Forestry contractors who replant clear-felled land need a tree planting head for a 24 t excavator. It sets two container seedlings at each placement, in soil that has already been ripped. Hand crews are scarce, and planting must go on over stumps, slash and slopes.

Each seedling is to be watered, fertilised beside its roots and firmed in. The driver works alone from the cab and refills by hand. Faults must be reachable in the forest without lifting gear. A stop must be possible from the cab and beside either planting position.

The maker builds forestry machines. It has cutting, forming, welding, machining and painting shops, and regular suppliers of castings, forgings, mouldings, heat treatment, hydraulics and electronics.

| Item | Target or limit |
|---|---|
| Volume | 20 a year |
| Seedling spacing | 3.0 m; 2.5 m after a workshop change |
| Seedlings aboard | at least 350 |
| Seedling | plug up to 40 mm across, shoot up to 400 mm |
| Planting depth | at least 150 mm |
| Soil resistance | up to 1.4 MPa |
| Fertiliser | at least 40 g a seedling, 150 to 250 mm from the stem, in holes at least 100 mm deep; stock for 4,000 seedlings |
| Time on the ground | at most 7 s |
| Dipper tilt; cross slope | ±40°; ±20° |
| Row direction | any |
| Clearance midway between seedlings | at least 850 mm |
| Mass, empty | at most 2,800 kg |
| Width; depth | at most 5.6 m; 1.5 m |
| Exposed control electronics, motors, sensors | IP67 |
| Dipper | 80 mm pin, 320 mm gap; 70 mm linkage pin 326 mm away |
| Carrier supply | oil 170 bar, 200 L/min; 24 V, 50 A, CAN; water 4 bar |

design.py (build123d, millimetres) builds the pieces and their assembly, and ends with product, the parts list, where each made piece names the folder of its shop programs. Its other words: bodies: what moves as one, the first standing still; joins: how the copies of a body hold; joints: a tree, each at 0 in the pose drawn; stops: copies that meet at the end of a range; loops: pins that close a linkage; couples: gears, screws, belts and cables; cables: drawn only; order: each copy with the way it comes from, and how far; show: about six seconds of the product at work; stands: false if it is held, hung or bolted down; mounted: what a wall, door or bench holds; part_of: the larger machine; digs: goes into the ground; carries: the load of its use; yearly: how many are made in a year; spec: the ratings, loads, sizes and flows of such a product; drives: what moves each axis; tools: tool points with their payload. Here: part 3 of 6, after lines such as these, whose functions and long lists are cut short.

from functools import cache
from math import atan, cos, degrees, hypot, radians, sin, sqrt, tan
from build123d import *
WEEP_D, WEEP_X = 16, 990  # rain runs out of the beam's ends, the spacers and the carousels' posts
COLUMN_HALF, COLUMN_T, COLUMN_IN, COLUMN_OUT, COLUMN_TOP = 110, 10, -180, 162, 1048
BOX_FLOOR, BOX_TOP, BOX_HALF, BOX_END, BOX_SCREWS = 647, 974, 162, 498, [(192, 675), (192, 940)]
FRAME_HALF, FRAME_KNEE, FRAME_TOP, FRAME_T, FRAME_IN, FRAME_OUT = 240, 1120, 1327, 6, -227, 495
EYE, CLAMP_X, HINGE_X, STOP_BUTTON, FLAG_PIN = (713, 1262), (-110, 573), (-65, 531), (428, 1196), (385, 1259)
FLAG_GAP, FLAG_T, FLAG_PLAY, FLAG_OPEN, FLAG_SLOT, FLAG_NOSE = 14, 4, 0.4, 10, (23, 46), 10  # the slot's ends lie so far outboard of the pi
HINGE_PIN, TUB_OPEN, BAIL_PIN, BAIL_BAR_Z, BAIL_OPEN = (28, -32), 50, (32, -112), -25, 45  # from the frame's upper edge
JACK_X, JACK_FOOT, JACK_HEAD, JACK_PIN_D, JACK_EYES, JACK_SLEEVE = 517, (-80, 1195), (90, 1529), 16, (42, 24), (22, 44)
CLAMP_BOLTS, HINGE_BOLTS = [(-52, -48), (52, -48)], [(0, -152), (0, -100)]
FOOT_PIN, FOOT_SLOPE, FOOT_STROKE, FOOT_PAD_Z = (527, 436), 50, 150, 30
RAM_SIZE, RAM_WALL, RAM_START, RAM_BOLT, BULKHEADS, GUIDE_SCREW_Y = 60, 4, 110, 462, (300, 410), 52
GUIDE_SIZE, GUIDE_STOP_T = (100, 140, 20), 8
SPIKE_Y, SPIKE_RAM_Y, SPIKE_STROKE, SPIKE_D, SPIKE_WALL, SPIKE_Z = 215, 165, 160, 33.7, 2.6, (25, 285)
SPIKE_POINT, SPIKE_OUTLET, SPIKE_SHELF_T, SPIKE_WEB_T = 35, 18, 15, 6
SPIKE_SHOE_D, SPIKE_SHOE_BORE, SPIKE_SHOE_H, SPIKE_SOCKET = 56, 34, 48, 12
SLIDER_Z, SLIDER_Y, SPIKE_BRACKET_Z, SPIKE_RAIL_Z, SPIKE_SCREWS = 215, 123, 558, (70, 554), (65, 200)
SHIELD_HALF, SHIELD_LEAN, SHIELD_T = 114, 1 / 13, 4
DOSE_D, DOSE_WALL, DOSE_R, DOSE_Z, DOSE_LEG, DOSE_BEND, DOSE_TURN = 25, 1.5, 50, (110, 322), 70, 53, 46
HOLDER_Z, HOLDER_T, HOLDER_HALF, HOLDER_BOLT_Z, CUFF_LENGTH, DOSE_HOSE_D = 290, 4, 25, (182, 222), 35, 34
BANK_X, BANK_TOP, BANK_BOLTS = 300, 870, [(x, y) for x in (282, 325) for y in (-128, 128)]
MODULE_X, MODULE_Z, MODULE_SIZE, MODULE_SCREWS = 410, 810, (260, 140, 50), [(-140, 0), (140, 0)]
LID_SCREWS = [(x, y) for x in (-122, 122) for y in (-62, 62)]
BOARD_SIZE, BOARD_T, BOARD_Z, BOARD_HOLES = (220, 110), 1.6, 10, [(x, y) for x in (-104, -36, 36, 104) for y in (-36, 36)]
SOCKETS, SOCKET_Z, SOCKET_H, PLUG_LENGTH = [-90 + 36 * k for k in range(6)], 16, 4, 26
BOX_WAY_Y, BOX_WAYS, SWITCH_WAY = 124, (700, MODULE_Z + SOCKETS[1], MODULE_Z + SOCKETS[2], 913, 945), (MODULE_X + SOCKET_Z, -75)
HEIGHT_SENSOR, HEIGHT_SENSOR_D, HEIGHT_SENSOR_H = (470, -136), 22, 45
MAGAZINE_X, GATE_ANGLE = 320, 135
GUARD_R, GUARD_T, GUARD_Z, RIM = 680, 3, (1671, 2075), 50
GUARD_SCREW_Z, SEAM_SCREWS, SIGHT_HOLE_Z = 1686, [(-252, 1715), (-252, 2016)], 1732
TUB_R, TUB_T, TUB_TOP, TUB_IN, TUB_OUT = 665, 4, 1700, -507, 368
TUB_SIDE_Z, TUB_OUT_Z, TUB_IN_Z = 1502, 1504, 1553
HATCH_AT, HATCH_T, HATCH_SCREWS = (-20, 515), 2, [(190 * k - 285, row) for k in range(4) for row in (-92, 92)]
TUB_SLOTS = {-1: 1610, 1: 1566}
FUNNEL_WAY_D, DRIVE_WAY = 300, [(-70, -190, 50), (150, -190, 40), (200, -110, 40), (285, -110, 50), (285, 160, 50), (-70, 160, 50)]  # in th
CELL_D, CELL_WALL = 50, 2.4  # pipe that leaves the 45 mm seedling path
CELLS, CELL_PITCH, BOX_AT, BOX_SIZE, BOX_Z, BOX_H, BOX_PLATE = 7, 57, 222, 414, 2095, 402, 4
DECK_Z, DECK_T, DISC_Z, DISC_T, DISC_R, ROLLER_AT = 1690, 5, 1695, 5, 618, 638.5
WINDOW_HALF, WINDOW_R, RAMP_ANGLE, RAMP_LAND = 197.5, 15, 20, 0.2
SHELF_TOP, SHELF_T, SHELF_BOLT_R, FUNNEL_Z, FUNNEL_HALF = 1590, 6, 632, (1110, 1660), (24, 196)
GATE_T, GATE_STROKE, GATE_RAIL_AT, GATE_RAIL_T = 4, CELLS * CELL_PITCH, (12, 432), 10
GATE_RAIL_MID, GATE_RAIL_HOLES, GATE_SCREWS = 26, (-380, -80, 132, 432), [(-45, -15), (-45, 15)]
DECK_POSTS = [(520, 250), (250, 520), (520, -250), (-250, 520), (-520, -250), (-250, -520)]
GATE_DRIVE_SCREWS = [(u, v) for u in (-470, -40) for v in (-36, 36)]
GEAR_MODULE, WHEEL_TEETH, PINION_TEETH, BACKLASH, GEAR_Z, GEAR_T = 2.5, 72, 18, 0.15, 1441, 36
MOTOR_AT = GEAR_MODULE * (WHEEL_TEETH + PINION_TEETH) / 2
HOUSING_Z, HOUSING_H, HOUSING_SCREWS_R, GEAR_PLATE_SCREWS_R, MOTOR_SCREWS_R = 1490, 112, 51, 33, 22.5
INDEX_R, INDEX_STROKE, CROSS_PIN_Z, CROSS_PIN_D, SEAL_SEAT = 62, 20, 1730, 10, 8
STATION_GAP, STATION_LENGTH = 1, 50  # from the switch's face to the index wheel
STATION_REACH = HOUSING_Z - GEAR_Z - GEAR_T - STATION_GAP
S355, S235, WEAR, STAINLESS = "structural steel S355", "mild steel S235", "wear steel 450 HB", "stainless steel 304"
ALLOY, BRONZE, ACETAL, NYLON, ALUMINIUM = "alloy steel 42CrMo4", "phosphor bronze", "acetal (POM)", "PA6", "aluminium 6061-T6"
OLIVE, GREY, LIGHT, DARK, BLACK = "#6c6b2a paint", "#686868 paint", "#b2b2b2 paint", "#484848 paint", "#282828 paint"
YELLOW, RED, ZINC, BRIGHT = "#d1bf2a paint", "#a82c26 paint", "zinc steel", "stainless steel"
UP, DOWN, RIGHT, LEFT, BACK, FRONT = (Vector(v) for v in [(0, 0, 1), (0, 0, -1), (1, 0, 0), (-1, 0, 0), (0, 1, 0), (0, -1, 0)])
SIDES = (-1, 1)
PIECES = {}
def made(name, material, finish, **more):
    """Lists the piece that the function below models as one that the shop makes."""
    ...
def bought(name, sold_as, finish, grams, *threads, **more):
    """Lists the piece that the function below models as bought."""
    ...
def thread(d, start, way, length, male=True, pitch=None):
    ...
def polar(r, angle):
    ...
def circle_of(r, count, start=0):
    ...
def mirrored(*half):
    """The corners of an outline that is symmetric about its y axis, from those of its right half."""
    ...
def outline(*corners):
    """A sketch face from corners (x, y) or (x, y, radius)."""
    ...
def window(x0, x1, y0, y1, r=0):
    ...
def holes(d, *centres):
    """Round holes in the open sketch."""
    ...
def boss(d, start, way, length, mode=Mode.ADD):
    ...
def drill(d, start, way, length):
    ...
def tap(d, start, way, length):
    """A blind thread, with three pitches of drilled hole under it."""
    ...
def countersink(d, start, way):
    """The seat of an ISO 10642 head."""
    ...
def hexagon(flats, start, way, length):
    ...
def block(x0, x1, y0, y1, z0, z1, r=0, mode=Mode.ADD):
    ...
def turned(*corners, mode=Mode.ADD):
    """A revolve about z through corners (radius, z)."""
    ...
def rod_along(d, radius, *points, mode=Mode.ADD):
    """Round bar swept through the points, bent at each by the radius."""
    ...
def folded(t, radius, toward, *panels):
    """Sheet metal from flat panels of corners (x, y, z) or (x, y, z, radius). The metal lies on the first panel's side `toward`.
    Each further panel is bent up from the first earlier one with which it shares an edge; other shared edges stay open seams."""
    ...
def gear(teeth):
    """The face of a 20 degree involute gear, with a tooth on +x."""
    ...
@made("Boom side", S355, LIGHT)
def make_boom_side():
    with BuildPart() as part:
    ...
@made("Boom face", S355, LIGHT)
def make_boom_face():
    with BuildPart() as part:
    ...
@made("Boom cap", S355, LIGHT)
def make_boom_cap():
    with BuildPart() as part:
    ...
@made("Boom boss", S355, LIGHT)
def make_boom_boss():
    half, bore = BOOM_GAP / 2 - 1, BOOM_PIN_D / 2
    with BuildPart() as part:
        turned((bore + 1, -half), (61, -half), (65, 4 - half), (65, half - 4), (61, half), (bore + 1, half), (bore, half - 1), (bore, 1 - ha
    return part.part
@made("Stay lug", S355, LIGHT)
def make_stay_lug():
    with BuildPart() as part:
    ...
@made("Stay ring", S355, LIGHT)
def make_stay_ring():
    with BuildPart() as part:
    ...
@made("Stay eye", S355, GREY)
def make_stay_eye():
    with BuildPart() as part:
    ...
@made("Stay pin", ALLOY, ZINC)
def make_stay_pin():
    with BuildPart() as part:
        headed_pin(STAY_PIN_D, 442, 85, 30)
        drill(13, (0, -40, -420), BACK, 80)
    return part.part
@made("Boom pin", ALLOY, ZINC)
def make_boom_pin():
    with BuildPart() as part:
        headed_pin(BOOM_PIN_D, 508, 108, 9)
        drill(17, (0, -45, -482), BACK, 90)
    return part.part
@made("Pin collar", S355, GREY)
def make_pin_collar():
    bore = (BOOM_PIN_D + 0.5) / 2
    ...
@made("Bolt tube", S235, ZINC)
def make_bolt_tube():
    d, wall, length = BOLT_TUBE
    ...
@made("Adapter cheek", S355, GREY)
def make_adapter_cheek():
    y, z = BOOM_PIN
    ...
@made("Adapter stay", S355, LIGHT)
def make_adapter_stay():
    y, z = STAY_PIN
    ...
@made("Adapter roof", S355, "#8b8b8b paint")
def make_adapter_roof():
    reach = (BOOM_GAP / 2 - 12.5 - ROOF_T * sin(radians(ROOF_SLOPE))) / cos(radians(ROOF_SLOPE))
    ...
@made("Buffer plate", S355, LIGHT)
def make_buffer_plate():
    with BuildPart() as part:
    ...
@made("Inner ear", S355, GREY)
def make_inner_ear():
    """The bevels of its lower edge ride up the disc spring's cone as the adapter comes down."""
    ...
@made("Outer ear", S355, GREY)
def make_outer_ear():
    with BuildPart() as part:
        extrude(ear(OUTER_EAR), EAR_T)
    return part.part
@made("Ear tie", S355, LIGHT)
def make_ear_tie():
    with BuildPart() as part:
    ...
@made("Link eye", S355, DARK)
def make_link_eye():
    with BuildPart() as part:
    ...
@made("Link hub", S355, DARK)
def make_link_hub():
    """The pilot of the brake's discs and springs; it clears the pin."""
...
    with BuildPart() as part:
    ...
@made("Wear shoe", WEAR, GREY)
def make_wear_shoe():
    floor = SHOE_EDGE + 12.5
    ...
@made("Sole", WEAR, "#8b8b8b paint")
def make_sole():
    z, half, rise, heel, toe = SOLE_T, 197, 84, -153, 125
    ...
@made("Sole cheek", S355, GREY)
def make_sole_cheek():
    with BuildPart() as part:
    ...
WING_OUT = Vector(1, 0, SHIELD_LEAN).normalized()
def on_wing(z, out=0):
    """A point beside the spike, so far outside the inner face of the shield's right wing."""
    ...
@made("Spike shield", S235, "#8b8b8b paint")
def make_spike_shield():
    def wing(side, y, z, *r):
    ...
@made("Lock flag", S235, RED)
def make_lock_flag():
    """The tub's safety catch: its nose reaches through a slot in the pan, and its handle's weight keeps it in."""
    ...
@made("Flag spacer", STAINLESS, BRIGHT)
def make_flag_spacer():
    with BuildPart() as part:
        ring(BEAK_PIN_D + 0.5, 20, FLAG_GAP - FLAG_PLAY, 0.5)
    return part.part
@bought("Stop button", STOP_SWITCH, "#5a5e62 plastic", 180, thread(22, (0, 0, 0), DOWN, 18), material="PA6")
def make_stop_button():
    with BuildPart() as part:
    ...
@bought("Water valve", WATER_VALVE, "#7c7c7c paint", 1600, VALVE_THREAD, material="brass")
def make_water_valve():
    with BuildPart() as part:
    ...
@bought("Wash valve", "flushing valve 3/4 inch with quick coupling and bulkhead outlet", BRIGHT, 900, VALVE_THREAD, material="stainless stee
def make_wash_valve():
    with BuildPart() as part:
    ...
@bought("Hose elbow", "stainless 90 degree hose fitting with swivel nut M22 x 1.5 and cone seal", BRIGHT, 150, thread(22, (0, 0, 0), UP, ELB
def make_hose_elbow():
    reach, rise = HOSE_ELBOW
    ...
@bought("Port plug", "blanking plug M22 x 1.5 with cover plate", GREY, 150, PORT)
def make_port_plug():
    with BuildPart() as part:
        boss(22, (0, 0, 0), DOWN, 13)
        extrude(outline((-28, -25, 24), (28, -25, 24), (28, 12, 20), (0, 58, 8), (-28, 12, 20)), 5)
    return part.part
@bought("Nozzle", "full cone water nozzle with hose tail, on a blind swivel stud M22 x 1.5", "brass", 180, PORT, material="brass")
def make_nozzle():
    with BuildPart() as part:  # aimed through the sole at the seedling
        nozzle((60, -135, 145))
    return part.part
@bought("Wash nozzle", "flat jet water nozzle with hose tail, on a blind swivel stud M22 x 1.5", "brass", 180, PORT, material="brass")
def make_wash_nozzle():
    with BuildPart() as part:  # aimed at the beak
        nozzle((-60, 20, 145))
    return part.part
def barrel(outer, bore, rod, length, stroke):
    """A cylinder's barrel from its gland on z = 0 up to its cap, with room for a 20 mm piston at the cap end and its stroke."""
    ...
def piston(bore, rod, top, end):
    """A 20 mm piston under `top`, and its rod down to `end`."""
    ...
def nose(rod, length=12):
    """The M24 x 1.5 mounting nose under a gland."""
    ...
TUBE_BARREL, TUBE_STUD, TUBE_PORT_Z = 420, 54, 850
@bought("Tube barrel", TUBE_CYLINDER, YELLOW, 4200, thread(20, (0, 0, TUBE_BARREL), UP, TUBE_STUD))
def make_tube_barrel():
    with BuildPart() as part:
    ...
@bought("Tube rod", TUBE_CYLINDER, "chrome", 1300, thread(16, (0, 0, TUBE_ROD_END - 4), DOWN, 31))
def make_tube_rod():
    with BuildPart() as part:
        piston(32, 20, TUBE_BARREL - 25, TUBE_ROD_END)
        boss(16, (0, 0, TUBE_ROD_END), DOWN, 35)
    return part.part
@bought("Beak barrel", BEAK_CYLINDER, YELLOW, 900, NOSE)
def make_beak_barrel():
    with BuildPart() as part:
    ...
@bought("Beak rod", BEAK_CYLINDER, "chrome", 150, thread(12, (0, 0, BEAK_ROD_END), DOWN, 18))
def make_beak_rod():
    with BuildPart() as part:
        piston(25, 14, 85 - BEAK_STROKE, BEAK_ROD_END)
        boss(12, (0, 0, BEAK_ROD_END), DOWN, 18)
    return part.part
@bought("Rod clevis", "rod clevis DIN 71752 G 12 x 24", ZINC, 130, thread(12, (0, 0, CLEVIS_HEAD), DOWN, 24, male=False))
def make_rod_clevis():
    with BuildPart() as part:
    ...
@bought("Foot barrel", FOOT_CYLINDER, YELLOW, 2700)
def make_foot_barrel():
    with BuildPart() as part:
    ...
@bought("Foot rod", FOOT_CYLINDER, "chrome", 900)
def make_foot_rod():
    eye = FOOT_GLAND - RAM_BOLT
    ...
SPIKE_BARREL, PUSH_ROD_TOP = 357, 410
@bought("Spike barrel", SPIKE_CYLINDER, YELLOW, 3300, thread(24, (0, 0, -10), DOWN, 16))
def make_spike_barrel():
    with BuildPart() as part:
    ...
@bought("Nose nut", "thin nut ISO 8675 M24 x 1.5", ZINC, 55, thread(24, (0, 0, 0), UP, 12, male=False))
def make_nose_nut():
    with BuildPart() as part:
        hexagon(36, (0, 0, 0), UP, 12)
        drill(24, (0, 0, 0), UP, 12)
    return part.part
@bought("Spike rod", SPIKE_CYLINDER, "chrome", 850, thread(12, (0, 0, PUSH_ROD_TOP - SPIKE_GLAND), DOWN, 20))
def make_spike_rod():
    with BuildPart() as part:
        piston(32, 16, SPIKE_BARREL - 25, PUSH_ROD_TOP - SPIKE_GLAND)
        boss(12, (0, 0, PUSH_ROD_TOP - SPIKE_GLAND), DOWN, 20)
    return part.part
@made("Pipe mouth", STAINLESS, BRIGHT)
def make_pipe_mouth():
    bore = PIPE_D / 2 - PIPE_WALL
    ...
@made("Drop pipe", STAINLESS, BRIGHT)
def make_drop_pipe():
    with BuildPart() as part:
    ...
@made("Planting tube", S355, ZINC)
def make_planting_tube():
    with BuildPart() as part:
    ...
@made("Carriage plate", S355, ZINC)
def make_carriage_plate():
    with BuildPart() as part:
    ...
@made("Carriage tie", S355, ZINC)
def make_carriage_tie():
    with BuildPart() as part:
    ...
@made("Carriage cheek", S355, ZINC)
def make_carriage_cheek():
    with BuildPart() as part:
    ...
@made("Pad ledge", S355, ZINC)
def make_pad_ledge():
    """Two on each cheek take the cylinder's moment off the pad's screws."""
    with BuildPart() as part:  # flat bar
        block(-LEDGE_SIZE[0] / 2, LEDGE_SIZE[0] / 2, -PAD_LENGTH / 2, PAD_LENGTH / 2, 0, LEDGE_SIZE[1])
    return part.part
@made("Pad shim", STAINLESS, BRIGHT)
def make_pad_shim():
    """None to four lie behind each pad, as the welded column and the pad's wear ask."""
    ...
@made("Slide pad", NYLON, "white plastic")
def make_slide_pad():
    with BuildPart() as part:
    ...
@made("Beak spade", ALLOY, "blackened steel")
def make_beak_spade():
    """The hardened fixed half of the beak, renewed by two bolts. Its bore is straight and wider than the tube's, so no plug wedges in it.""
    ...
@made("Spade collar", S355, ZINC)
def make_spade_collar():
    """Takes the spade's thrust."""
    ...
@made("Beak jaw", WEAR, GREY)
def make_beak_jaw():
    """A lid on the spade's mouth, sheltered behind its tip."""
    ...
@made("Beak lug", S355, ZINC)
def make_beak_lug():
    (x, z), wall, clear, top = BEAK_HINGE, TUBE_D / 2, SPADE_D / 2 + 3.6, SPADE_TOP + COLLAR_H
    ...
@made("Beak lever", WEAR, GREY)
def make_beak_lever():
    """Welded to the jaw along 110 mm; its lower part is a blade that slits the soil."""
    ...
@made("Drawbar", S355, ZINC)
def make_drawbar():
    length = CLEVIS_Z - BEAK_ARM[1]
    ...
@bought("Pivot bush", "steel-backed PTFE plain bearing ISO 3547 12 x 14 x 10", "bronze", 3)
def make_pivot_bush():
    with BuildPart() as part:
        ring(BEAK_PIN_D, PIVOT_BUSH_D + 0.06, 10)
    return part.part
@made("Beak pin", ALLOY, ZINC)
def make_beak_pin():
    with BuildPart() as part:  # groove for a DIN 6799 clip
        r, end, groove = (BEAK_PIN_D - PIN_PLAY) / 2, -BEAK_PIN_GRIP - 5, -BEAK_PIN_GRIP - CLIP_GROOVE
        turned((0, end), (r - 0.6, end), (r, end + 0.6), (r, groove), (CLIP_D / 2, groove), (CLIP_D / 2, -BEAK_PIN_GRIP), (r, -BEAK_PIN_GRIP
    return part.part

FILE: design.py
PIECES["Flag pin"] = {**PIECES["Beak pin"]}
RAM_END = (FOOT_PIN[1] - FOOT_PAD_Z - 12) / sin(radians(FOOT_SLOPE))


@made("Ram", S355, ZINC)
def make_ram():
    with BuildPart() as part:
        extrude(Pos(0, 0, RAM_START) * hollow_section(RAM_SIZE, RAM_SIZE, RAM_WALL), RAM_END)
        split(bisect_by=Plane((0, 0, RAM_END), z_dir=(cos(radians(FOOT_SLOPE)), 0, sin(radians(FOOT_SLOPE)))), keep=Keep.BOTTOM)
        drill(12.2, (0, -RAM_SIZE / 2, RAM_BOLT), BACK, RAM_SIZE)
    return part.part


@made("Foot pad", S355, ZINC)
def make_foot_pad():
    with BuildPart() as part:
        with BuildSketch():
            RectangleRounded(96, 130, 15)
            holes(12, (0, 0))
        extrude(amount=12)
    return part.part


@made("Ram guide", ACETAL, "black plastic")
def make_ram_guide():
    with BuildPart() as part:
        with BuildSketch():
            RectangleRounded(*GUIDE_SIZE[:2], 8)
            RectangleRounded(RAM_SIZE + 1, RAM_SIZE + 1, 7, mode=Mode.SUBTRACT)
            holes(9, (0, -GUIDE_SCREW_Y), (0, GUIDE_SCREW_Y))
        extrude(amount=GUIDE_SIZE[2])
    return part.part


SPIKE_RAIL = (42, 77, 35)  # inner face, outer face, height
SPIKE_GROOVE = (SLIDER_Y - COLUMN_HALF - 0.3, SLIDER_Y - COLUMN_HALF + 10.3, 12)  # flanks and depth


@made("Spike rail", NYLON, "#484848 plastic")
def make_spike_rail():
    inner, outer, height = SPIKE_RAIL
    half, (low, high, depth) = (SPIKE_RAIL_Z[1] - SPIKE_RAIL_Z[0]) / 2, SPIKE_GROOVE
    with BuildPart() as part:
        block(inner, outer, -half, half, 0, height)
        block(inner, inner + depth, -half, half, low, high, mode=Mode.SUBTRACT)
        for side in SIDES:
            drill(9, (SPIKE_SCREWS[0], side * SPIKE_SCREWS[1], 0), UP, height)
    return part.part


@made("Spike slider", STAINLESS, DARK)
def make_spike_slider():
    with BuildPart() as part:
        with BuildSketch():
            add(window(-53.6, 53.6, -12, 120, 5))
        extrude(amount=10)
    return part.part


@made("Spike shelf", STAINLESS, DARK)
def make_spike_shelf():
    with BuildPart() as part:
        with BuildSketch():
            add(outline(*mirrored((36, SLIDER_Y + 10), (36, SPIKE_Y + 26, 25))))
            holes(13, (0, SPIKE_RAM_Y))
            holes(SPIKE_D + 0.2, (0, SPIKE_Y))
        extrude(amount=SPIKE_SHELF_T)
    return part.part


SPIKE_LIP = SPIKE_Z[0] + SPIKE_POINT + SPIKE_OUTLET
SPIKE_FOOT = SPIKE_LIP + SPIKE_SHOE_H - SPIKE_SOCKET


@made("Spike", STAINLESS, BRIGHT)
def make_spike():
    with BuildPart() as part:
        with BuildSketch():
            Circle(SPIKE_D / 2)
            holes(SPIKE_D - 2 * SPIKE_WALL, (0, 0))
        extrude(amount=SPIKE_Z[1] - SPIKE_FOOT)
    return part.part


@made("Spike shoe", STAINLESS, BRIGHT)
def make_spike_shoe():
    """Opens downward, and widens the hole to 9 mm all round the point: as the spike rises, the dose falls past the point into the 80 cm3 under it."""
    bore, r, h = SPIKE_SHOE_BORE / 2, SPIKE_SHOE_D / 2, SPIKE_SHOE_H
    with BuildPart() as part:
        turned((bore, 0), (bore + 1.5, 0), (r, h - 28), (r, h - 12), (bore + 3, h), (bore, h))
    return part.part


@made("Spike web", STAINLESS, BRIGHT)
def make_spike_web():
    half = sqrt((SPIKE_SHOE_BORE / 2 - 0.1) ** 2 - (SPIKE_WEB_T / 2) ** 2)
    with BuildPart() as part:
        with BuildSketch():
            add(outline(*mirrored((11, -SPIKE_OUTLET), (half, -4), (half, 26))))
        extrude(amount=SPIKE_WEB_T)
    return part.part


@made("Spike point", STAINLESS, BRIGHT)
def make_spike_point():
    """Shelters the shoe's mouth on the way down; its upper cone sheds the granules all round."""
    r = SPIKE_SHOE_BORE / 2 + 2
    with BuildPart() as part:
        turned((0, -SPIKE_POINT), (2, -SPIKE_POINT), (r, -12), (r, -7), (12, 0), (0, 0))
    return part.part


def on_dose_pipe(along):
    """A point of the dose pipe's slanted leg."""
    rise, out = polar(along, DOSE_BEND)
    return Vector(out, 0, DOSE_Z[1] + rise)


@made("Dose pipe", STAINLESS, GREY)
def make_dose_pipe():
    way = (0, 0, DOSE_Z[0]), on_dose_pipe(0), on_dose_pipe(DOSE_LEG)
    with BuildPart() as part:
        rod_along(DOSE_D, DOSE_R, *way)
        rod_along(DOSE_D - 2 * DOSE_WALL, DOSE_R, *way, mode=Mode.SUBTRACT)
    return part.part

@made("Pipe holder", STAINLESS, GREY)
def make_pipe_holder():
    """Bolts to the shield's wing; the dose pipe is tacked into it while it stands centred in the spike."""
    def edge(z, y, *r):
        return (on_wing(z).X + SHIELD_T / WING_OUT.X, SPIKE_Y + y, z, *r)
    half, foot = HOLDER_HALF, HOLDER_BOLT_Z[0] - 16
    with BuildPart() as part:
        folded(HOLDER_T, 5, UP, [(-half, SPIKE_Y - half, HOLDER_Z, 20), edge(HOLDER_Z, -half), edge(HOLDER_Z, half), (-half, SPIKE_Y + half, HOLDER_Z, 20)],
               [edge(HOLDER_Z, -half), edge(HOLDER_Z, half), edge(foot, half, 10), edge(foot, -half, 10)])
        drill(DOSE_D + 0.2, (0, SPIKE_Y, HOLDER_Z), UP, HOLDER_T)
        for z in HOLDER_BOLT_Z:
            drill(9, on_wing(z, SHIELD_T), WING_OUT, HOLDER_T)
    return part.part


@bought("Hose cuff", "end of the smooth 1 inch granule hose with its worm-drive clip DIN 3017 25-40", "#8a8a8a plastic", 45, material="PVC")
def make_hose_cuff():
    with BuildPart() as part:
        boss(DOSE_HOSE_D, (0, 0, 0), DOWN, CUFF_LENGTH)
        boss(DOSE_HOSE_D + 2, (0, 0, -14), DOWN, 12)
        block(-12, 12, 15, 26, -26, -14, 2)
        drill(DOSE_D - 0.06, (0, 0, 0), DOWN, CUFF_LENGTH)  # drawn tight
    return part.part


def dose_place(side):
    """The dose pipe in a spike, its leg turned toward the doser."""
    return Pos(0, side * SPIKE_Y, 0) * Rot(0, 0, 180 - side * DOSE_TURN)


PUSH_ROD = PUSH_ROD_TOP - SLIDER_Z - SPIKE_SHELF_T


@made("Push rod", "steel C45", ZINC)
def make_push_rod():
    with BuildPart() as part:
        turned((0, 0), (11, 0), (12, 1), (12, PUSH_ROD - 96), (20, PUSH_ROD - 88), (20, PUSH_ROD - 1), (19, PUSH_ROD), (0, PUSH_ROD))
        tap(12, (0, 0, 0), UP, 24)
        tap(12, (0, 0, PUSH_ROD), DOWN, 24)
    return part.part


# ---------------------------------------------------------------- valves and control module
RETURN_PORT, FEED_PORTS, MAGAZINE_PORTS = (-68, 805), [(-15, -65), (-20, -32)], [(22, y) for y in (15, 38, 61)]
BANK_PORTS = {"tube": [(-42, TUBE_PORT_Z), (42, TUBE_PORT_Z)], "beak": [(58, 790), (78, 790)], "foot": [(-14, 700), (14, 700)],
              "spikes": [(s * BOX_WAY_Y, z) for s in SIDES for z in (700, 860)]}


@bought("Valve bank", "valve bank, six 24 V 30 W solenoid sections with reducing valves and pressure sensor", "blackened steel", 32000)
def make_valve_bank():
    with BuildPart() as part:
        block(-40, 40, -145, 145, 0, 15, 5)
        block(-40, 40, -112, 112, 15, BANK_TOP - BOX_FLOOR)
        block(-40, -32, -136, 136, 40, BANK_TOP - BOX_FLOOR)
        for k in range(6):
            block(40, 88, -45, 45, 8 + 35 * k, 40 + 35 * k)
            boss(31, (68, -105, 24 + 35 * k), BACK, 210)
        for y, z in sum(BANK_PORTS.values(), []):
            hexagon(16, (-40, y, z - BOX_FLOOR), LEFT, 14)
        hexagon(32, (-40, RETURN_PORT[0], RETURN_PORT[1] - BOX_FLOOR), LEFT, 20)
        for port, flats in zip(FEED_PORTS + MAGAZINE_PORTS, (32, 22, 16, 16, 16)):
            hexagon(flats, (*port, BANK_TOP - BOX_FLOOR), UP, 20)
        for x, y in BANK_BOLTS:
            drill(11, (x - BANK_X, y, 0), UP, 15)
    return part.part


MODULE = "die-cast IP67 enclosure 260 x 140 x 55 with gasket and twelve keyed sockets on leads"


@bought("Module case", MODULE, "aluminium", 900, *(thread(3, (*p, BOARD_Z), DOWN, 7, male=False) for p in BOARD_HOLES),
        *(thread(4, (*p, MODULE_SIZE[2]), DOWN, 14, male=False) for p in LID_SCREWS),
        *(thread(22, (x, s * (MODULE_SIZE[1] / 2 + SOCKET_H), SOCKET_Z), BACK * s, 9) for x in SOCKETS for s in SIDES), material="aluminium")
def make_module_case():
    w, h, depth = MODULE_SIZE
    with BuildPart() as part:
        block(-w / 2, w / 2, -h / 2, h / 2, 0, depth, 6)
        extrude(Pos(0, 0, 3) * outline(*mirrored((112, 3 - h / 2), (w / 2 - 3, -52), (w / 2 - 3, 52), (112, h / 2 - 3))), depth, mode=Mode.SUBTRACT)
        block(-150, 150, -15, 15, 0, 3, 5)
        for x, y in MODULE_SCREWS:
            drill(6.6, (x, y, 0), UP, 3)
        for x, y in BOARD_HOLES:
            boss(7, (x, y, 3), UP, BOARD_Z - 3)
            drill(3, (x, y, BOARD_Z), DOWN, 8)
        for x, y in LID_SCREWS:
            drill(4, (x, y, depth), DOWN, 16)
        for x in SOCKETS:
            for side in SIDES:
                hexagon(25, (x, side * h / 2, SOCKET_Z), BACK * side, SOCKET_H)
                boss(22, (x, side * (h / 2 + SOCKET_H), SOCKET_Z), BACK * side, 9)
                drill(13, (x, side * (h / 2 - 3), SOCKET_Z), BACK * side, 17)
    return part.part


@bought("Plug", "keyed IP67 circular plug with coupling nut M22 x 1.5, moulded on its cable", "black plastic", 25, thread(22, (0, 0, 0), UP, 10, male=False), material="PA6")
def make_plug():
    with BuildPart() as part:
        turned((11, 0), (13.5, 0), (13.5, 13), (10, 15), (8.5, PLUG_LENGTH), (6.5, PLUG_LENGTH), (6.5, 10), (11, 10))
    return part.part


@bought("Height sensor", "laser distance sensor M22 x 1.5, 0.1 to 2 m, 24 V, 0 to 10 V, IP67", "nickel", 110, thread(HEIGHT_SENSOR_D, (0, 0, 0), DOWN, 11))
def make_height_sensor():
    """Looks at the ground, and tells when the sole has been lifted over the shoot."""
    with BuildPart() as part:
        boss(HEIGHT_SENSOR_D, (0, 0, -11), UP, HEIGHT_SENSOR_H + 11)
        hexagon(27, (0, 0, 0), UP, 5)
    return part.part


@bought("Module lid", MODULE.replace("enclosure", "lid for enclosure"), "aluminium", 380, material="aluminium")
def make_module_lid():
    w, h, _ = MODULE_SIZE
    with BuildPart() as part:
        block(-w / 2, w / 2, -h / 2, h / 2, 0, 4, 6)
        for x, y in LID_SCREWS:
            drill(4.5, (x, y, 0), UP, 4)
    return part.part


@made("Control board", "FR4", "green plastic")
def make_control_board():
    with BuildPart() as part:
        with BuildSketch():
            Rectangle(*BOARD_SIZE)
            holes(3.2, *BOARD_HOLES)
        extrude(amount=BOARD_T)
    return part.part


# ---------------------------------------------------------------- tub and guard
TUB_FLOOR = FRAME_TOP + TUB_T
TUB_FACE, TUB_DIAGONAL = TUB_R * tan(radians(22.5)), TUB_R * sqrt(2)
GATES = Rot(0, 0, GATE_ANGLE)


def side_slope(y):
    """Height of the tub's bottom where it rises toward the front and the back."""
    return TUB_FLOOR + (abs(y) - FRAME_HALF) * (TUB_SIDE_Z - TUB_FLOOR) / (TUB_R - FRAME_HALF)


def tub_end(way, side):
    """Corners of the tub's inboard (-1) or outboard (1) end: on the floor, where its hip meets the diagonal wall, and under the end wall."""
    floor, top = (TUB_OUT, TUB_OUT_Z) if way > 0 else (-TUB_IN, TUB_IN_Z)
    run = (TUB_SIDE_Z - TUB_FLOOR) / (TUB_R - FRAME_HALF) * (TUB_R - floor) / (top - TUB_FLOOR)
    y = (TUB_DIAGONAL - floor + run * FRAME_HALF) / (1 + run)
    return (way * floor, side * FRAME_HALF, TUB_FLOOR), (way * (TUB_DIAGONAL - y), side * y, side_slope(y)), (way * TUB_R, side * TUB_FACE, top)


def flank(side, x, y):
    """The plane of the pan's outer skin at a point of its sloping side; z points out."""
    out = Vector(0, side * (TUB_SIDE_Z - TUB_FLOOR), FRAME_HALF - TUB_R).normalized()
    return Plane(Vector(x, side * y, side_slope(y)) + out * TUB_T, RIGHT, out)


@made("Tub pan", S235, GREY)
def make_tub_pan():
    """The floor between and beside its two openings braces the hinges while the tub is tipped."""
    with BuildPart() as part:
        folded(TUB_T, TUB_T, DOWN, [tub_end(way, side)[0] for way, side in ((-1, -1), (1, -1), (1, 1), (-1, 1))],
               *([*tub_end(1, s)[:2], (TUB_FACE, s * TUB_R, TUB_SIDE_Z), (-TUB_FACE, s * TUB_R, TUB_SIDE_Z), *tub_end(-1, s)[1::-1]] for s in SIDES),
               *([*tub_end(way, -1), *tub_end(way, 1)[::-1]] for way in SIDES),
               *([(x, s * TUB_R, z) for x, z in mirrored((TUB_FACE, TUB_SIDE_Z), (TUB_FACE, TUB_TOP))] for s in SIDES))
        drill(FUNNEL_WAY_D, (-MAGAZINE_X, 0, FRAME_TOP), UP, TUB_T)
        extrude(Pos(0, 0, FRAME_TOP) * outline(*DRIVE_WAY), TUB_T, mode=Mode.SUBTRACT)  # for the jack, hoses and cables
        drill(11, (0, -GUARD_R, GUARD_SCREW_Z), BACK, 2 * GUARD_R)
        for side, z in TUB_SLOTS.items():
            hatch = flank(side, *HATCH_AT)
            extrude(hatch * window(-265, 265, -72, 72, 25), -TUB_T, mode=Mode.SUBTRACT)
            for screw in HATCH_SCREWS:
                drill(6, hatch.from_local_coords(screw), -hatch.z_dir, TUB_T)
            extrude(Plane.XZ.offset(-side * TUB_R) * window(154, 190, z - 3, z + 3, 2), TUB_T, both=True, mode=Mode.SUBTRACT)
        extrude(flank(1, FLAG_PIN[0] - MAGAZINE_X, FRAME_HALF + FLAG_GAP + 2) * window(*FLAG_SLOT, -9, 9), -TUB_T, mode=Mode.SUBTRACT)
    return part.part


@made("Tub hatch", S235, "#7c7c7c paint")
def make_tub_hatch():
    with BuildPart() as part:
        with BuildSketch():
            RectangleRounded(594, 208, 12)
            holes(6.6, *HATCH_SCREWS)
        extrude(amount=HATCH_T)
    return part.part


def tub_wall(way):
    """The end wall with both diagonal walls."""
    def diagonal(side):
        _, hip, corner = tub_end(way, side)
        return [corner, hip, (way * TUB_FACE, side * TUB_R, TUB_SIDE_Z), (way * TUB_FACE, side * TUB_R, TUB_TOP), (*corner[:2], TUB_TOP)]
    folded(TUB_T, TUB_T, RIGHT * way, [diagonal(-1)[0], diagonal(1)[0], diagonal(1)[4], diagonal(-1)[4]], diagonal(-1), diagonal(1))
    for angle in (-45, 0, 45):
        drill(11, (0, 0, GUARD_SCREW_Z), Vector(polar(way, angle)), GUARD_R)


@made("Tub outer wall", S235, GREY)
def make_tub_outer_wall():
    with BuildPart() as part:
        tub_wall(1)
        for side, z in TUB_SLOTS.items():
            slots = [window(*sorted((side * 115, side * 151)), z - 3, z + 3, 2), *([window(66, 76, 1626, 1684, 4)] if side > 0 else [])]
            for slot in slots:
                extrude(Rot(0, 0, side * 45) * Plane.YZ.offset(TUB_R).location * slot, TUB_T, both=True, mode=Mode.SUBTRACT)
    return part.part


@made("Tub inner wall", S235, GREY)
def make_tub_inner_wall():
    with BuildPart() as part:
        tub_wall(-1)
    return part.part


@made("Tub tab", S235, GREY)
def make_tub_tab():
    with BuildPart() as part:
        with BuildSketch():
            add(outline(*mirrored((56, -78, 12), (56, -6))))
        extrude(amount=4)
    return part.part


@made("Shelf bracket", S235, GREY)
def make_shelf_bracket():
    with BuildPart() as part:
        with BuildSketch():
            add(outline((TUB_R, -70), (TUB_R, 70), (612, 25, 10), (612, -25, 10)))
            holes(10, (SHELF_BOLT_R, 0))
        extrude(amount=10)
    return part.part


@made("Guard", S235, OLIVE)
def make_guard():
    """A quarter of the guard: a square face, the diagonal face to its right, and a tab that lies behind the next quarter."""
    z0, z1 = GUARD_Z[0], GUARD_Z[1] - GUARD_T
    r = GUARD_R - GUARD_T
    face, rim, tab = r * tan(radians(22.5)), r - RIM, r - GUARD_T
    a, b, c = (-face, -r), (face, -r), (tab, tab - r * sqrt(2))
    inner_a, inner_b, inner_c = (-rim * tan(radians(22.5)) + 1, -rim), (rim * tan(radians(22.5)), -rim), (rim - 1, rim - 1 - rim * sqrt(2))
    d = (tab, c[1] + 55)
    with BuildPart() as part:
        folded(GUARD_T, GUARD_T, FRONT, [(*a, z0), (*b, z0), (*b, z1), (*a, z1)], [(*b, z0), (*c, z0), (*c, z1), (*b, z1)],
               [(*c, z0), (*d, z0), (*d, z1 - 30), (tab, c[1] + 12, z1 - 8), (*c, z1)],
               [(*a, z1), (*b, z1), (*inner_b, z1), (*inner_a, z1)], [(*b, z1), (*c, z1), (*inner_c, z1), (*inner_b, z1)])
        for x, z in SEAM_SCREWS:
            drill(11, (x, -GUARD_R, z), BACK, GUARD_T)
            drill(11, (tab, x, z), RIGHT, GUARD_T)
        for angle in (-90, -45):
            drill(11, (0, 0, GUARD_SCREW_Z), Vector(polar(1, angle)), GUARD_R)
        drill(46, (0, 0, SIGHT_HOLE_Z), Vector(polar(1, -45)), GUARD_R)
    return part.part


@bought("Weld nut", "weld nut DIN 929 M10", GREY, 12, thread(10, (0, 0, 0), UP, 8, male=False))
def make_weld_nut():
    with BuildPart() as part:
        hexagon(17, (0, 0, 0), UP, GUARD_R - GUARD_T - TUB_R - TUB_T)
        drill(10, (0, 0, 0), UP, 10)
    return part.part


def under_tub(y):
    """Height of the tub's skin over a point y outside the frame's side, above the frame's top."""
    return side_slope(FRAME_HALF + y) - TUB_T * hypot(1, side_slope(FRAME_HALF + 1) - TUB_FLOOR) - FRAME_TOP


TUB_HINGE, TUB_CLAMP = "heavy weld-on hinge 170 x 55 with bolted pin", "weld-on latch clamp 17 kN with safety catch and keeper"


@bought("Tub hinge", TUB_HINGE, "#7c7c7c paint", 1500)
def make_tub_hinge():
    with BuildPart() as part:
        block(-26, 26, 0, 8, -170, -20, 3)
        for side in SIDES:
            extrude(Plane.YZ.offset(side * 21) * outline((0, -150), (14, -150), (48, -45, 20), (48, -12, 12), (0, -12)), 5, both=True)
            hexagon(24, (side * 26, *HINGE_PIN), RIGHT * side, 22)
        boss(16, (-26, *HINGE_PIN), RIGHT, 52)
        for x, z in HINGE_BOLTS:
            drill(11, (x, 0, z), BACK, 8)
    return part.part


@bought("Tub hinge leaf", TUB_HINGE, "#7c7c7c paint", 500)
def make_tub_hinge_leaf():
    with BuildPart() as part:
        extrude(Plane.YZ * outline((10, -50, 17), (46, -50, 17), (46, -5), (70, under_tub(70)), (10, under_tub(10))), 15.8, both=True)
        drill(16.1, (-16, *HINGE_PIN), RIGHT, 32)
    return part.part


@bought("Clamp", TUB_CLAMP, ZINC, 1050)
def make_clamp():
    with BuildPart() as part:
        extrude(Plane.XZ * outline(*mirrored((36, -138, 8), (36, -70), (66, -62, 8), (66, -35, 8))), -6)
        for x, z in CLAMP_BOLTS:
            drill(11, (x, 0, z), BACK, 6)
        block(-14, 14, 6, 46, -130, -45, 4)
        block(-9, 9, 30, 44, -290, -120, 3)
        drill(20.1, (-14, *BAIL_PIN), RIGHT, 28)
    return part.part


@bought("Clamp bail", TUB_CLAMP, ZINC, 450)
def make_clamp_bail():
    """The tails of its rods stop on the clamp's base."""
    y, z = BAIL_PIN
    tail = (y - 6 - 6 * cos(radians(BAIL_OPEN))) / sin(radians(BAIL_OPEN))
    with BuildPart() as part:
        boss(20, (-42, y, z), RIGHT, 84)
        for side in SIDES:
            boss(25, (side * 14.2, y, z), RIGHT * side, 8)
            boss(12, (side * 30, y, z - tail), UP, BAIL_BAR_Z - z + tail)
            hexagon(19, (side * 30, y, -59), UP, 14)
        boss(14, (-50, y, BAIL_BAR_Z), RIGHT, 100)
    return part.part


@bought("Clamp catch", TUB_CLAMP, RED, 120)
def make_clamp_catch():
    with BuildPart() as part:
        block(-40, 40, 46.5, 54, -94, -72, 3)
        for side in SIDES:
            block(side * 22, side * 38, BAIL_PIN[0], 48, -94, -72)
            drill(12, (side * 30, BAIL_PIN[0], -94), UP, 22)
    return part.part


@bought("Clamp keeper", TUB_CLAMP, ZINC, 450)
def make_clamp_keeper():
    y, seat = BAIL_PIN[0], BAIL_BAR_Z - 7
    with BuildPart() as part:
        hook = outline((7, -34.5), (16, -43), (48, -43, 3), (48, seat - 3.4), (y, seat), (y - 7, seat), (y - 7, -8), (64, under_tub(64) - 10), (64, under_tub(64)), (7, under_tub(7)))
        extrude(Plane.YZ * hook, 20, both=True)
    return part.part


JACK = "self-locking worm gear screw jack 10 kN with eyes, for a hand crank"
TUB_AXIS = Vector(-FRAME_HALF - HINGE_PIN[0], FRAME_TOP + HINGE_PIN[1])
JACK_LINE = Vector(JACK_HEAD) - Vector(JACK_FOOT)
JACK_STROKE = ((Vector(JACK_HEAD) - TUB_AXIS).rotate(Axis.Z, TUB_OPEN) + TUB_AXIS - Vector(JACK_FOOT)).length - JACK_LINE.length
JACK_GUIDE = (110, 130 + JACK_STROKE)


@bought("Jack", JACK, BLACK, 3600)
def make_jack():
    """It lifts the loaded tub with 4.7 kN and holds it at any angle; the end of its stroke is the tub's stop."""
    low, high = JACK_GUIDE
    with BuildPart() as part:
        turned((0, 50), (20, 50), (20, high + 30), (12.55, high + 30), (12.55, high), (16, high), (16, low), (0, low))
        extrude(Plane.YZ * window(-18, 18, -18, 60, 17), JACK_EYES[0] / 2, both=True)
        drill(JACK_SLEEVE[0], (-JACK_EYES[0] / 2, 0, 0), RIGHT, JACK_EYES[0])
        block(-20, 32, -30, 30, 48, 102, 6)
        hexagon(19, (32, 0, 75), RIGHT, 45)
    return part.part


@bought("Jack ram", JACK, "chrome", 1300)
def make_jack_ram():
    eye, half = JACK_LINE.length, JACK_EYES[1] / 2
    with BuildPart() as part:
        boss(31.9, (0, 0, JACK_GUIDE[0]), UP, 20)
        boss(25, (0, 0, JACK_GUIDE[0]), UP, eye - JACK_GUIDE[0] - 35)
        extrude(Plane.YZ * window(-16, 16, eye - 45, eye + 16, 15), half - 0.5, both=True)
        drill(JACK_PIN_D + 0.1, (-half, 0, eye), RIGHT, 2 * half)
    return part.part


# ---------------------------------------------------------------- carousel drive, gates and funnel
def octagon(r, corner=10):
    return outline(*((*p, corner) for p in circle_of(r / cos(radians(22.5)), 8, 22.5)))


def both_gates(points):
    return [*points, *((v, u) for u, v in points)]


RAIL_POSTS = [(u, v) for u in GATE_RAIL_HOLES[:2] for v in GATE_RAIL_AT]
CROSS_POSTS = [(GATE_RAIL_AT[1], GATE_RAIL_AT[1]), GATE_RAIL_AT, GATE_RAIL_AT[::-1]]
SHELF_BOLTS = circle_of(SHELF_BOLT_R, 4) + circle_of(SHELF_BOLT_R, 2, 135)
DRIVE_SCREWS = [(u, BOX_AT + v) for u, v in GATE_DRIVE_SCREWS]


def funnel_sides(z):
    """The funnel's inside at a height: its lower and upper u, and likewise v."""
    share = (z - FUNNEL_Z[0]) / (FUNNEL_Z[1] - FUNNEL_Z[0])
    middle, half = MAGAZINE_X / sqrt(2) + share * (BOX_AT - MAGAZINE_X / sqrt(2)), FUNNEL_HALF[0] + share * (FUNNEL_HALF[1] - FUNNEL_HALF[0])
    return middle - half, middle + half


@made("Drive shelf", STAINLESS, BRIGHT)
def make_drive_shelf():
    low, high = funnel_sides(SHELF_TOP)
    with BuildPart() as part:
        with BuildSketch():
            add(octagon(TUB_R - 10))
            add(window(low - 2.3, high + 2.3, low - 2.3, high + 2.3), mode=Mode.SUBTRACT)
            add(outline((-460, -60, 30), (-460, -400, 30), (-400, -460, 30), (-60, -460, 30), (-60, -220, 30), (-220, -60, 30)), mode=Mode.SUBTRACT)
            add([window(-340, -110, 290, 400, 20), window(290, 400, -340, -110, 20), window(-350, -260, 45, 155, 20), window(45, 155, -350, -260, 20)], mode=Mode.SUBTRACT)
            holes(80.5, (0, 0))
            holes(68, polar(MOTOR_AT, -GATE_ANGLE))
            holes(11, *SHELF_BOLTS)
            holes(9, *circle_of(HOUSING_SCREWS_R, 4))
            holes(6, *both_gates(RAIL_POSTS + DRIVE_SCREWS), *CROSS_POSTS, *DECK_POSTS)
        extrude(amount=SHELF_T)
    return part.part


@made("Shelf rib", STAINLESS, BRIGHT)
def make_shelf_rib():
    """Two of them carry the carousel across the tub, and two more hold the jack's upper eye."""
    with BuildPart() as part:
        with BuildSketch():
            add(outline(*mirrored((200, -80), (605, -25, 8), (605, 0))))
            holes(JACK_PIN_D + 0.5, (JACK_HEAD[0], JACK_HEAD[1] - SHELF_TOP + SHELF_T))
        extrude(amount=SHELF_T)
    return part.part


def funnel_half(corner):
    """Two sides of the funnel, which meet at its lower (0) or upper (1) corner."""
    rows = [(*funnel_sides(z)[::1 - 2 * corner], z) for z in FUNNEL_Z]
    folded(2, 2, RIGHT * (2 * corner - 1), [(rows[0][0], rows[0][0], rows[0][2]), rows[0], rows[1], (rows[1][0], rows[1][0], rows[1][2])],
           [(rows[0][0], rows[0][0], rows[0][2]), (rows[0][1], rows[0][0], rows[0][2]), (rows[1][1], rows[1][0], rows[1][2]), (rows[1][0], rows[1][0], rows[1][2])])


@made("Funnel outer", STAINLESS, BRIGHT)
def make_funnel_outer():
    with BuildPart() as part:
        funnel_half(0)
    return part.part


@made("Funnel inner", STAINLESS, BRIGHT)
def make_funnel_inner():
    with BuildPart() as part:
        funnel_half(1)
    return part.part


@made("Bearing housing", "steel C45", ZINC)
def make_bearing_housing():
    h, top, seat = HOUSING_H, HOUSING_H + SEAL_SEAT, 51.98 / 2
    with BuildPart() as part:  # N7 seats for two sealed 6205 bearings and a shaft seal
        turned((26.5, 0), (39, 0), (40, 1), (40, h - 12), (60, h - 12), (60, h - 1), (59, h), (33, h), (33, top - 1), (32, top),
               (26.5, top), (seat, top - 0.5), (seat, h - 15), (23, h - 15), (23, 15), (seat, 15), (seat, 0.5))
        for screw in circle_of(HOUSING_SCREWS_R, 4, 45):
            drill(9, (*screw, h), DOWN, 12)
        for screw in circle_of(GEAR_PLATE_SCREWS_R, 4, 45):
            tap(6, (*screw, 0), UP, 14)
    return part.part


def ring(inner, outer, height, edge=0.3):
    turned((inner / 2 + edge, 0), (outer / 2 - edge, 0), (outer / 2, edge), (outer / 2, height - edge), (outer / 2 - edge, height), (inner / 2 + edge, height), (inner / 2, height - edge), (inner / 2, edge))

PIECES["Bearing inner"] = PIECES["Bearing outer"] = {"bought": "BEARING 6205"}


@cache
def make_bearing_inner():
    with BuildPart() as part:
        ring(25, 33.6, 15)
    return part.part


@cache
def make_bearing_outer():
    with BuildPart() as part:
        ring(33.7, 52, 15)
    return part.part


@bought("Shaft seal", "NBR shaft seal DIN 3760 AS 30 x 52 x 7, with dust lip", "black rubber", 16, material="NBR rubber")
def make_shaft_seal():
    with BuildPart() as part:
        turned((26.04, 0.5), (26.04, 7), (14.96, 7), (14.96, 1.5), (17, 1.5), (17, 5), (24, 5), (24, 0), (25.5, 0))
    return part.part


SHAFT_SHOULDER, SHAFT_LENGTH = HOUSING_Z + HOUSING_H - GEAR_Z - 1, 1760 - GEAR_Z - 1
KEY, KEY_AT, KEY_FLOOR = (8, 7, 32), 2, 8.5
BEARING_SEAT_D, INDEX_HOLE_D, INDEX_PLAY = 25.01, 12, 0.15  # k5 for the bearings; the outer cells stand within 1.1 mm
WHEEL_BORE, WHEEL_KEYWAY, PINION_BORE, PINION_KEYWAY = 25, (8, 15.8), 16, (5, 10.3)  # DIN 6885


@made("Carousel shaft", ALLOY, "steel")
def make_carousel_shaft():
    wheel, seat, step = (WHEEL_BORE - 0.02) / 2, BEARING_SEAT_D / 2, HOUSING_Z - GEAR_Z - 3
    with BuildPart() as part:
        turned((0, 0), (12, 0), (wheel, 1), (wheel, step), (seat, step + 1), (seat, SHAFT_SHOULDER), (14.98, SHAFT_SHOULDER), (14.98, SHAFT_LENGTH - 1), (14, SHAFT_LENGTH), (0, SHAFT_LENGTH))
        tap(8, (0, 0, 0), UP, 20)
        drill(CROSS_PIN_D, (-15, 0, CROSS_PIN_Z - GEAR_Z - 1), RIGHT, 30)
        extrude(Plane.YZ.offset(KEY_FLOOR) * window(-KEY[0] / 2, KEY[0] / 2, KEY_AT, KEY_AT + KEY[2], KEY[0] / 2), 5, mode=Mode.SUBTRACT)
    return part.part


@bought("Key", "parallel key DIN 6885 A 8 x 7 x 32", "steel", 13)
def make_key():
    half = (KEY[0] - 0.02) / 2  # h9
    with BuildPart() as part:
        extrude(window(-half, half, 0, KEY[2], half), KEY[1])
    return part.part


@made("Bearing sleeve", "steel C45", "steel")
def make_bearing_sleeve():
    with BuildPart() as part:
        ring(25.2, 32, HOUSING_H - 30)
    return part.part


@made("Wheel spacer", "steel C45", "steel")
def make_wheel_spacer():
    with BuildPart() as part:
        ring(25.2, 32, HOUSING_Z - GEAR_Z - GEAR_T)
    return part.part


def keyed_bore(d, width, reach):
    holes(d, (0, 0))
    add(window(0, reach, -width / 2, width / 2), mode=Mode.SUBTRACT)


@made("Index wheel", ALLOY, "blackened steel")
def make_index_wheel():
    with BuildPart() as part:
        with BuildSketch():
            add(gear(WHEEL_TEETH))
            keyed_bore(WHEEL_BORE, *WHEEL_KEYWAY)
            holes(INDEX_HOLE_D, *circle_of(INDEX_R, 4))
        extrude(amount=GEAR_T)
    return part.part


@made("Pinion", ALLOY, "blackened steel")
def make_pinion():
    with BuildPart() as part:
        with BuildSketch():
            add(gear(PINION_TEETH))
            keyed_bore(PINION_BORE, *PINION_KEYWAY)
        extrude(amount=GEAR_T)
    return part.part


@made("End washer", S235, ZINC)
def make_end_washer():
    with BuildPart() as part:
        with BuildSketch():
            Circle(17)
            holes(8.5, (0, 0))
        extrude(amount=4)
    return part.part


MOTOR_SCREWS = [(MOTOR_AT + x, y) for x, y in circle_of(MOTOR_SCREWS_R, 3)]


@made("Gear plate", S355, ZINC)
def make_gear_plate():
    with BuildPart() as part:
        with BuildSketch():
            add(outline((-45, -85, 20), (30, -85, 20), (155, -35, 20), (155, 35, 20), (30, 85, 20), (-45, 85, 20)))
            holes(46, (0, 0))
            holes(32, (MOTOR_AT, 0))
            holes(24, (0, -INDEX_R))
            holes(12, (0, INDEX_R))
            holes(6.6, *circle_of(GEAR_PLATE_SCREWS_R, 4, 45), *MOTOR_SCREWS)
        extrude(amount=10)
        for screw in circle_of(GEAR_PLATE_SCREWS_R, 4, 45):
            countersink(6, (*screw, 0), UP)
        for screw in MOTOR_SCREWS:
            drill(11, (*screw, 0), UP, 6)
    return part.part


ORBITAL = "orbital hydraulic motor 50 cm3, 45 N m, 16 mm keyed shaft"


@bought("Carousel motor", ORBITAL, BLACK, 2100, *(thread(6, (*p, 0), UP, 13, male=False) for p in circle_of(MOTOR_SCREWS_R, 3)))
def make_carousel_motor():
    with BuildPart() as part:  # OMM 50 flange: 31.5 spigot, three M6 on a 45 circle
        turned((10.05, -5), (15.7, -5), (15.7, 0), (31, 0), (31, 125), (0, 125), (0, 50.1), (14.1, 50.1), (14.1, 29.9), (10.05, 29.9))
        for x in (-12, 12):
            hexagon(17, (x, -25, 66), FRONT, 20)
        for screw in circle_of(MOTOR_SCREWS_R, 3):
            tap(6, (*screw, 0), UP, 13)
    return part.part


MOTOR_SHAFT_END = GEAR_Z + 1 - HOUSING_Z


@bought("Motor shaft", ORBITAL, "steel", 300, thread(8, (0, 0, MOTOR_SHAFT_END), UP, 20, male=False))
def make_motor_shaft():
    end, shoulder = MOTOR_SHAFT_END, GEAR_Z + GEAR_T - HOUSING_Z
    with BuildPart() as part:
        turned((0, end), (7.99, end), (7.99, shoulder), (10, shoulder), (10, 30), (14, 30), (14, 50), (0, 50))
        block(6, 10, -2.49, 2.49, end + 3, shoulder - 3)
        tap(8, (0, 0, end), UP, 20)
    return part.part


INDEX_CYLINDER = "spring-applied hydraulic locking cylinder 20/12 x 20 with end switch"


@bought("Index barrel", INDEX_CYLINDER, YELLOW, 500, thread(24, (0, 0, 0), DOWN, 10))
def make_index_barrel():
    with BuildPart() as part:
        barrel(32, 20, INDEX_HOLE_D - INDEX_PLAY, 75, INDEX_STROKE)
        nose(INDEX_HOLE_D - INDEX_PLAY, 10)
        hexagon(16, (0, -14, 16), FRONT, 16)
    return part.part


@bought("Index pin", INDEX_CYLINDER, "chrome", 90)
def make_index_pin():
    with BuildPart() as part:
        piston(20, INDEX_HOLE_D - INDEX_PLAY, 50 - INDEX_STROKE, -10 - INDEX_STROKE)
        chamfer(part.edges().sort_by(Axis.Z)[0], 2)
    return part.part


@bought("Station switch", "inductive switch M12 x 1, flush, 2 mm range, 24 V", "nickel", 40, thread(12, (0, 0, 0), DOWN, STATION_REACH, pitch=1))
def make_station_switch():
    with BuildPart() as part:
        boss(12, (0, 0, -STATION_REACH), UP, STATION_LENGTH)
        hexagon(17, (0, 0, 0), UP, 4)
    return part.part


GATE_DRIVE = "sealed linear axis, 400 mm, self-locking lead screw, 24 V 60 W servo with encoder and CAN driver"
CELL_GATE_Z = DECK_Z - DECK_T - GATE_RAIL_T - GATE_T - 0.5
SADDLE_TOP = CELL_GATE_Z - SHELF_TOP


@bought("Gate drive", GATE_DRIVE, "aluminium", 3800, material="aluminium")
def make_gate_drive():
    with BuildPart() as part:
        block(-530, 5, -25, 25, 0, 50)
        block(-15, 5, -25, 25, 50, 66)
        block(-530, -75 - GATE_STROKE, -25, 25, 50, 66)
        block(-474, -15, -25, 25, 30, 38, mode=Mode.SUBTRACT)
        block(-474, -15, -18, 18, 30, 38)
        for u in {u for u, _ in GATE_DRIVE_SCREWS}:
            block(u - 12, u + 12, -45, 45, 0, 6, 4)
        for screw in GATE_DRIVE_SCREWS:
            drill(6.6, (*screw, 0), UP, 6)
    return part.part


@bought("Gate saddle", GATE_DRIVE, "aluminium", 400, *(thread(4, (*p, SADDLE_TOP), DOWN, 14, male=False) for p in GATE_SCREWS), material="aluminium")
def make_gate_saddle():
    with BuildPart() as part:
        block(-75, -15, -30, 30, 30.1, SADDLE_TOP)
        block(-75, -15, -25.1, 25.1, 37.9, 50.1, mode=Mode.SUBTRACT)
        block(-75, -15, -18.1, 18.1, 30, 38, mode=Mode.SUBTRACT)
        for screw in GATE_SCREWS:
            tap(4, (*screw, SADDLE_TOP), DOWN, 14)
    return part.part


GATE_HALF = (GATE_RAIL_AT[1] - GATE_RAIL_AT[0]) / 2 - 8


@made("Gate", STAINLESS, BRIGHT)
def make_gate():
    with BuildPart() as part:
        with BuildSketch():
            add(outline((-72, -30, 8), (-15, -30), (2, -GATE_HALF, 6), (420, -GATE_HALF, 6), (420, GATE_HALF, 6), (2, GATE_HALF, 6), (-15, 30), (-72, 30, 8)))
            holes(4.5, *GATE_SCREWS)
        extrude(amount=GATE_T)
        for screw in GATE_SCREWS:
            countersink(4, (*screw, GATE_T), DOWN)
    return part.part


@made("Gate packer", STAINLESS, BRIGHT)
def make_gate_packer():
    with BuildPart() as part:
        with BuildSketch():
            add(window(-72, -18, -30, 30, 6))
            holes(4.5, *GATE_SCREWS)
        extrude(amount=GATE_RAIL_T)
    return part.part


GATE_RAIL_HALF, GATE_REBATE = GATE_RAIL_HOLES[-1] - GATE_RAIL_MID + 12, (7.5, GATE_T + 0.5)


def gate_rail(section, screws):
    """A guide with a rebate for the gate's edge."""
    extrude(outline(*mirrored(*section, (GATE_RAIL_HALF, -9), (GATE_RAIL_HALF, 13))), GATE_RAIL_T)
    block(-GATE_RAIL_HALF, GATE_RAIL_HALF, GATE_REBATE[0], 13, GATE_RAIL_T - GATE_REBATE[1], GATE_RAIL_T, mode=Mode.SUBTRACT)
    for u in screws:
        drill(6.6, (u, 0, 0), UP, GATE_RAIL_T)
        countersink(6, (u, 0, GATE_RAIL_T), DOWN)


@made("Inner rail", ACETAL, "white plastic")
def make_inner_rail():
    with BuildPart() as part:  # the notch clears the carousel shaft
        gate_rail([(40, 4), (54, -9)], [u - GATE_RAIL_MID for u in GATE_RAIL_HOLES])
    return part.part


@made("Outer rail", ACETAL, "white plastic")
def make_outer_rail():
    with BuildPart() as part:
        gate_rail([], [u - GATE_RAIL_MID for u in GATE_RAIL_HOLES] + [side * (GATE_RAIL_MID - GATE_RAIL_AT[0]) for side in SIDES])
    return part.part


def deck_window(wider=0):
    low, high = BOX_AT - WINDOW_HALF - wider, BOX_AT + WINDOW_HALF + wider
    return window(low, high, low, high, WINDOW_R + wider)


def deck_blank():
    with BuildPart() as part:
        with BuildSketch():
            add(octagon(TUB_R - 5))
            add(deck_window(), mode=Mode.SUBTRACT)
            holes(34, (0, 0))
            holes(10, *circle_of(ROLLER_AT, 4))
            holes(6.6, *DECK_POSTS)
        extrude(amount=DECK_T)
        for screw in DECK_POSTS:
            countersink(6, (*screw, DECK_T), DOWN)
    return part.part


@made("Deck", STAINLESS, BRIGHT)
def make_deck():
    """The window's ramps lift the plugs of a part-used box off the row gate as the carousel turns."""
    run = (DECK_T - RAMP_LAND) / tan(radians(RAMP_ANGLE))
    with BuildPart() as part:
        add(deck_blank())
        loft([Pos(0, 0, RAMP_LAND) * deck_window(), Pos(0, 0, DECK_T) * deck_window(run)], ruled=True, mode=Mode.SUBTRACT)
    return part.part


@bought("Guide roller", "polyurethane stud roller 40, M10", "#1a1a78 plastic", 160, thread(10, (0, 0, 0), DOWN, 9))
def make_guide_roller():
    with BuildPart() as part:
        turned((0, -9), (5, -9), (5, 0), (9, 0), (9, 3), (20, 3), (20, 62, 5), (0, 62))
        hexagon(13, (0, 0, 62), UP, 6)
    return part.part


# ---------------------------------------------------------------- carousel and seedling boxes
CELL_GRID = [((row - CELLS // 2) * CELL_PITCH, (cell - CELLS // 2) * CELL_PITCH) for row in range(CELLS) for cell in range(CELLS)]
POST_R, BOX_POST_R, GLIDES, GLIDE_T, RIB_T = 25, 407, circle_of(602, 4, 49), DISC_Z - DECK_Z - 0.3, 4
POST_SECTION, POST_HEIGHT = (40, 40, 3), BOX_Z - BOX_PLATE - DISC_Z - DISC_T


@made("Carousel disc", S235, DARK)
def make_carousel_disc():
    with BuildPart() as part:
        with BuildSketch():
            Circle(DISC_R)
            holes(31, (0, 0))
            holes(8.5, *GLIDES)
            holes(CELL_D + 1.5, *((s * BOX_AT + u, k * BOX_AT + v) for s in SIDES for k in SIDES for u, v in CELL_GRID))
            holes(110, *circle_of(525, 4))
            holes(WEEP_D, *circle_of(BOX_POST_R, 4))
        extrude(amount=DISC_T)
    return part.part


@made("Carousel post", S355, DARK)
def make_carousel_post():
    top = POST_HEIGHT + BOX_PLATE
    with BuildPart() as part:
        turned((15.5, 0), (POST_R, 0), (POST_R, POST_HEIGHT), (20, POST_HEIGHT), (20, top - 1), (19, top), (0, top), (0, 60), (15, 60), (15, 0.5))
        tap(12, (0, 0, top), DOWN, 30)
        drill(CROSS_PIN_D, (-30, 0, CROSS_PIN_Z - DISC_Z - DISC_T), RIGHT, 60)
    return part.part


@bought("Spring pin", "slotted spring pin ISO 8752 10 x 50", "blackened steel", 19, material="spring steel")
def make_spring_pin():
    with BuildPart() as part:  # as fitted
        ring(CROSS_PIN_D - 4, CROSS_PIN_D + 0.08, 2 * POST_R, 0.7)
    return part.part


@made("Carousel rib", S235, DARK)
def make_carousel_rib():
    end = BOX_POST_R - POST_SECTION[0] / 2
    with BuildPart() as part:
        with BuildSketch():
            add(outline((POST_R, 0), (end, 0), (end, 60), (POST_R, 130)))
        extrude(amount=RIB_T)
    return part.part


@bought("Glide", "nylon glide 20 with M8 stud", "white plastic", 12, thread(8, (0, 0, 0), UP, 17), material="PA6")
def make_glide():
    """Rides on the deck as the disc's rim settles."""
    with BuildPart() as part:
        turned((0, -GLIDE_T), (7, -GLIDE_T), (10, -2), (10, 0), (4, 0), (4, 17), (0, 17))
    return part.part


@made("Box post", S235, "#4c4b22 paint")
def make_box_post():
    with BuildPart() as part:
        extrude(hollow_section(*POST_SECTION), POST_HEIGHT)
    return part.part


@made("Corner post", S235, "#4c4b22 paint")
def make_corner_post():
    with BuildPart() as part:
        with BuildSketch():
            Circle(10)
        extrude(amount=POST_HEIGHT)
    return part.part


@made("Box clamp", STAINLESS, BRIGHT)
def make_box_clamp():
    with BuildPart() as part:
        with BuildSketch():
            Circle(36)
            holes(13, (0, 0))
        extrude(amount=5)
    return part.part


@made("Box top", "ABS", "#9c9c9c plastic")
def make_box_top():
    with BuildPart() as part:
        with BuildSketch():
            RectangleRounded(BOX_SIZE, BOX_SIZE, 3)
            holes(CELL_D + 0.1, *CELL_GRID)
        extrude(amount=BOX_PLATE)
    return part.part


@made("Box base", "ABS", "#1c1c1c plastic")
def make_box_base():
    """The box stands on it, with its cells' ends in the disc's holes."""
    with BuildPart() as part:
        with BuildSketch():
            RectangleRounded(BOX_SIZE - 14, BOX_SIZE - 14, 28)
            holes(CELL_D + 0.1, *CELL_GRID)
        extrude(amount=BOX_PLATE)
    return part.part


@made("Cell", "PVC", "#1c1c1c plastic")
def make_cell():
    with BuildPart() as part:
        with BuildSketch():
            Circle(CELL_D / 2)
            holes(CELL_D - 2 * CELL_WALL, (0, 0))
        extrude(amount=BOX_H)
    return part.part
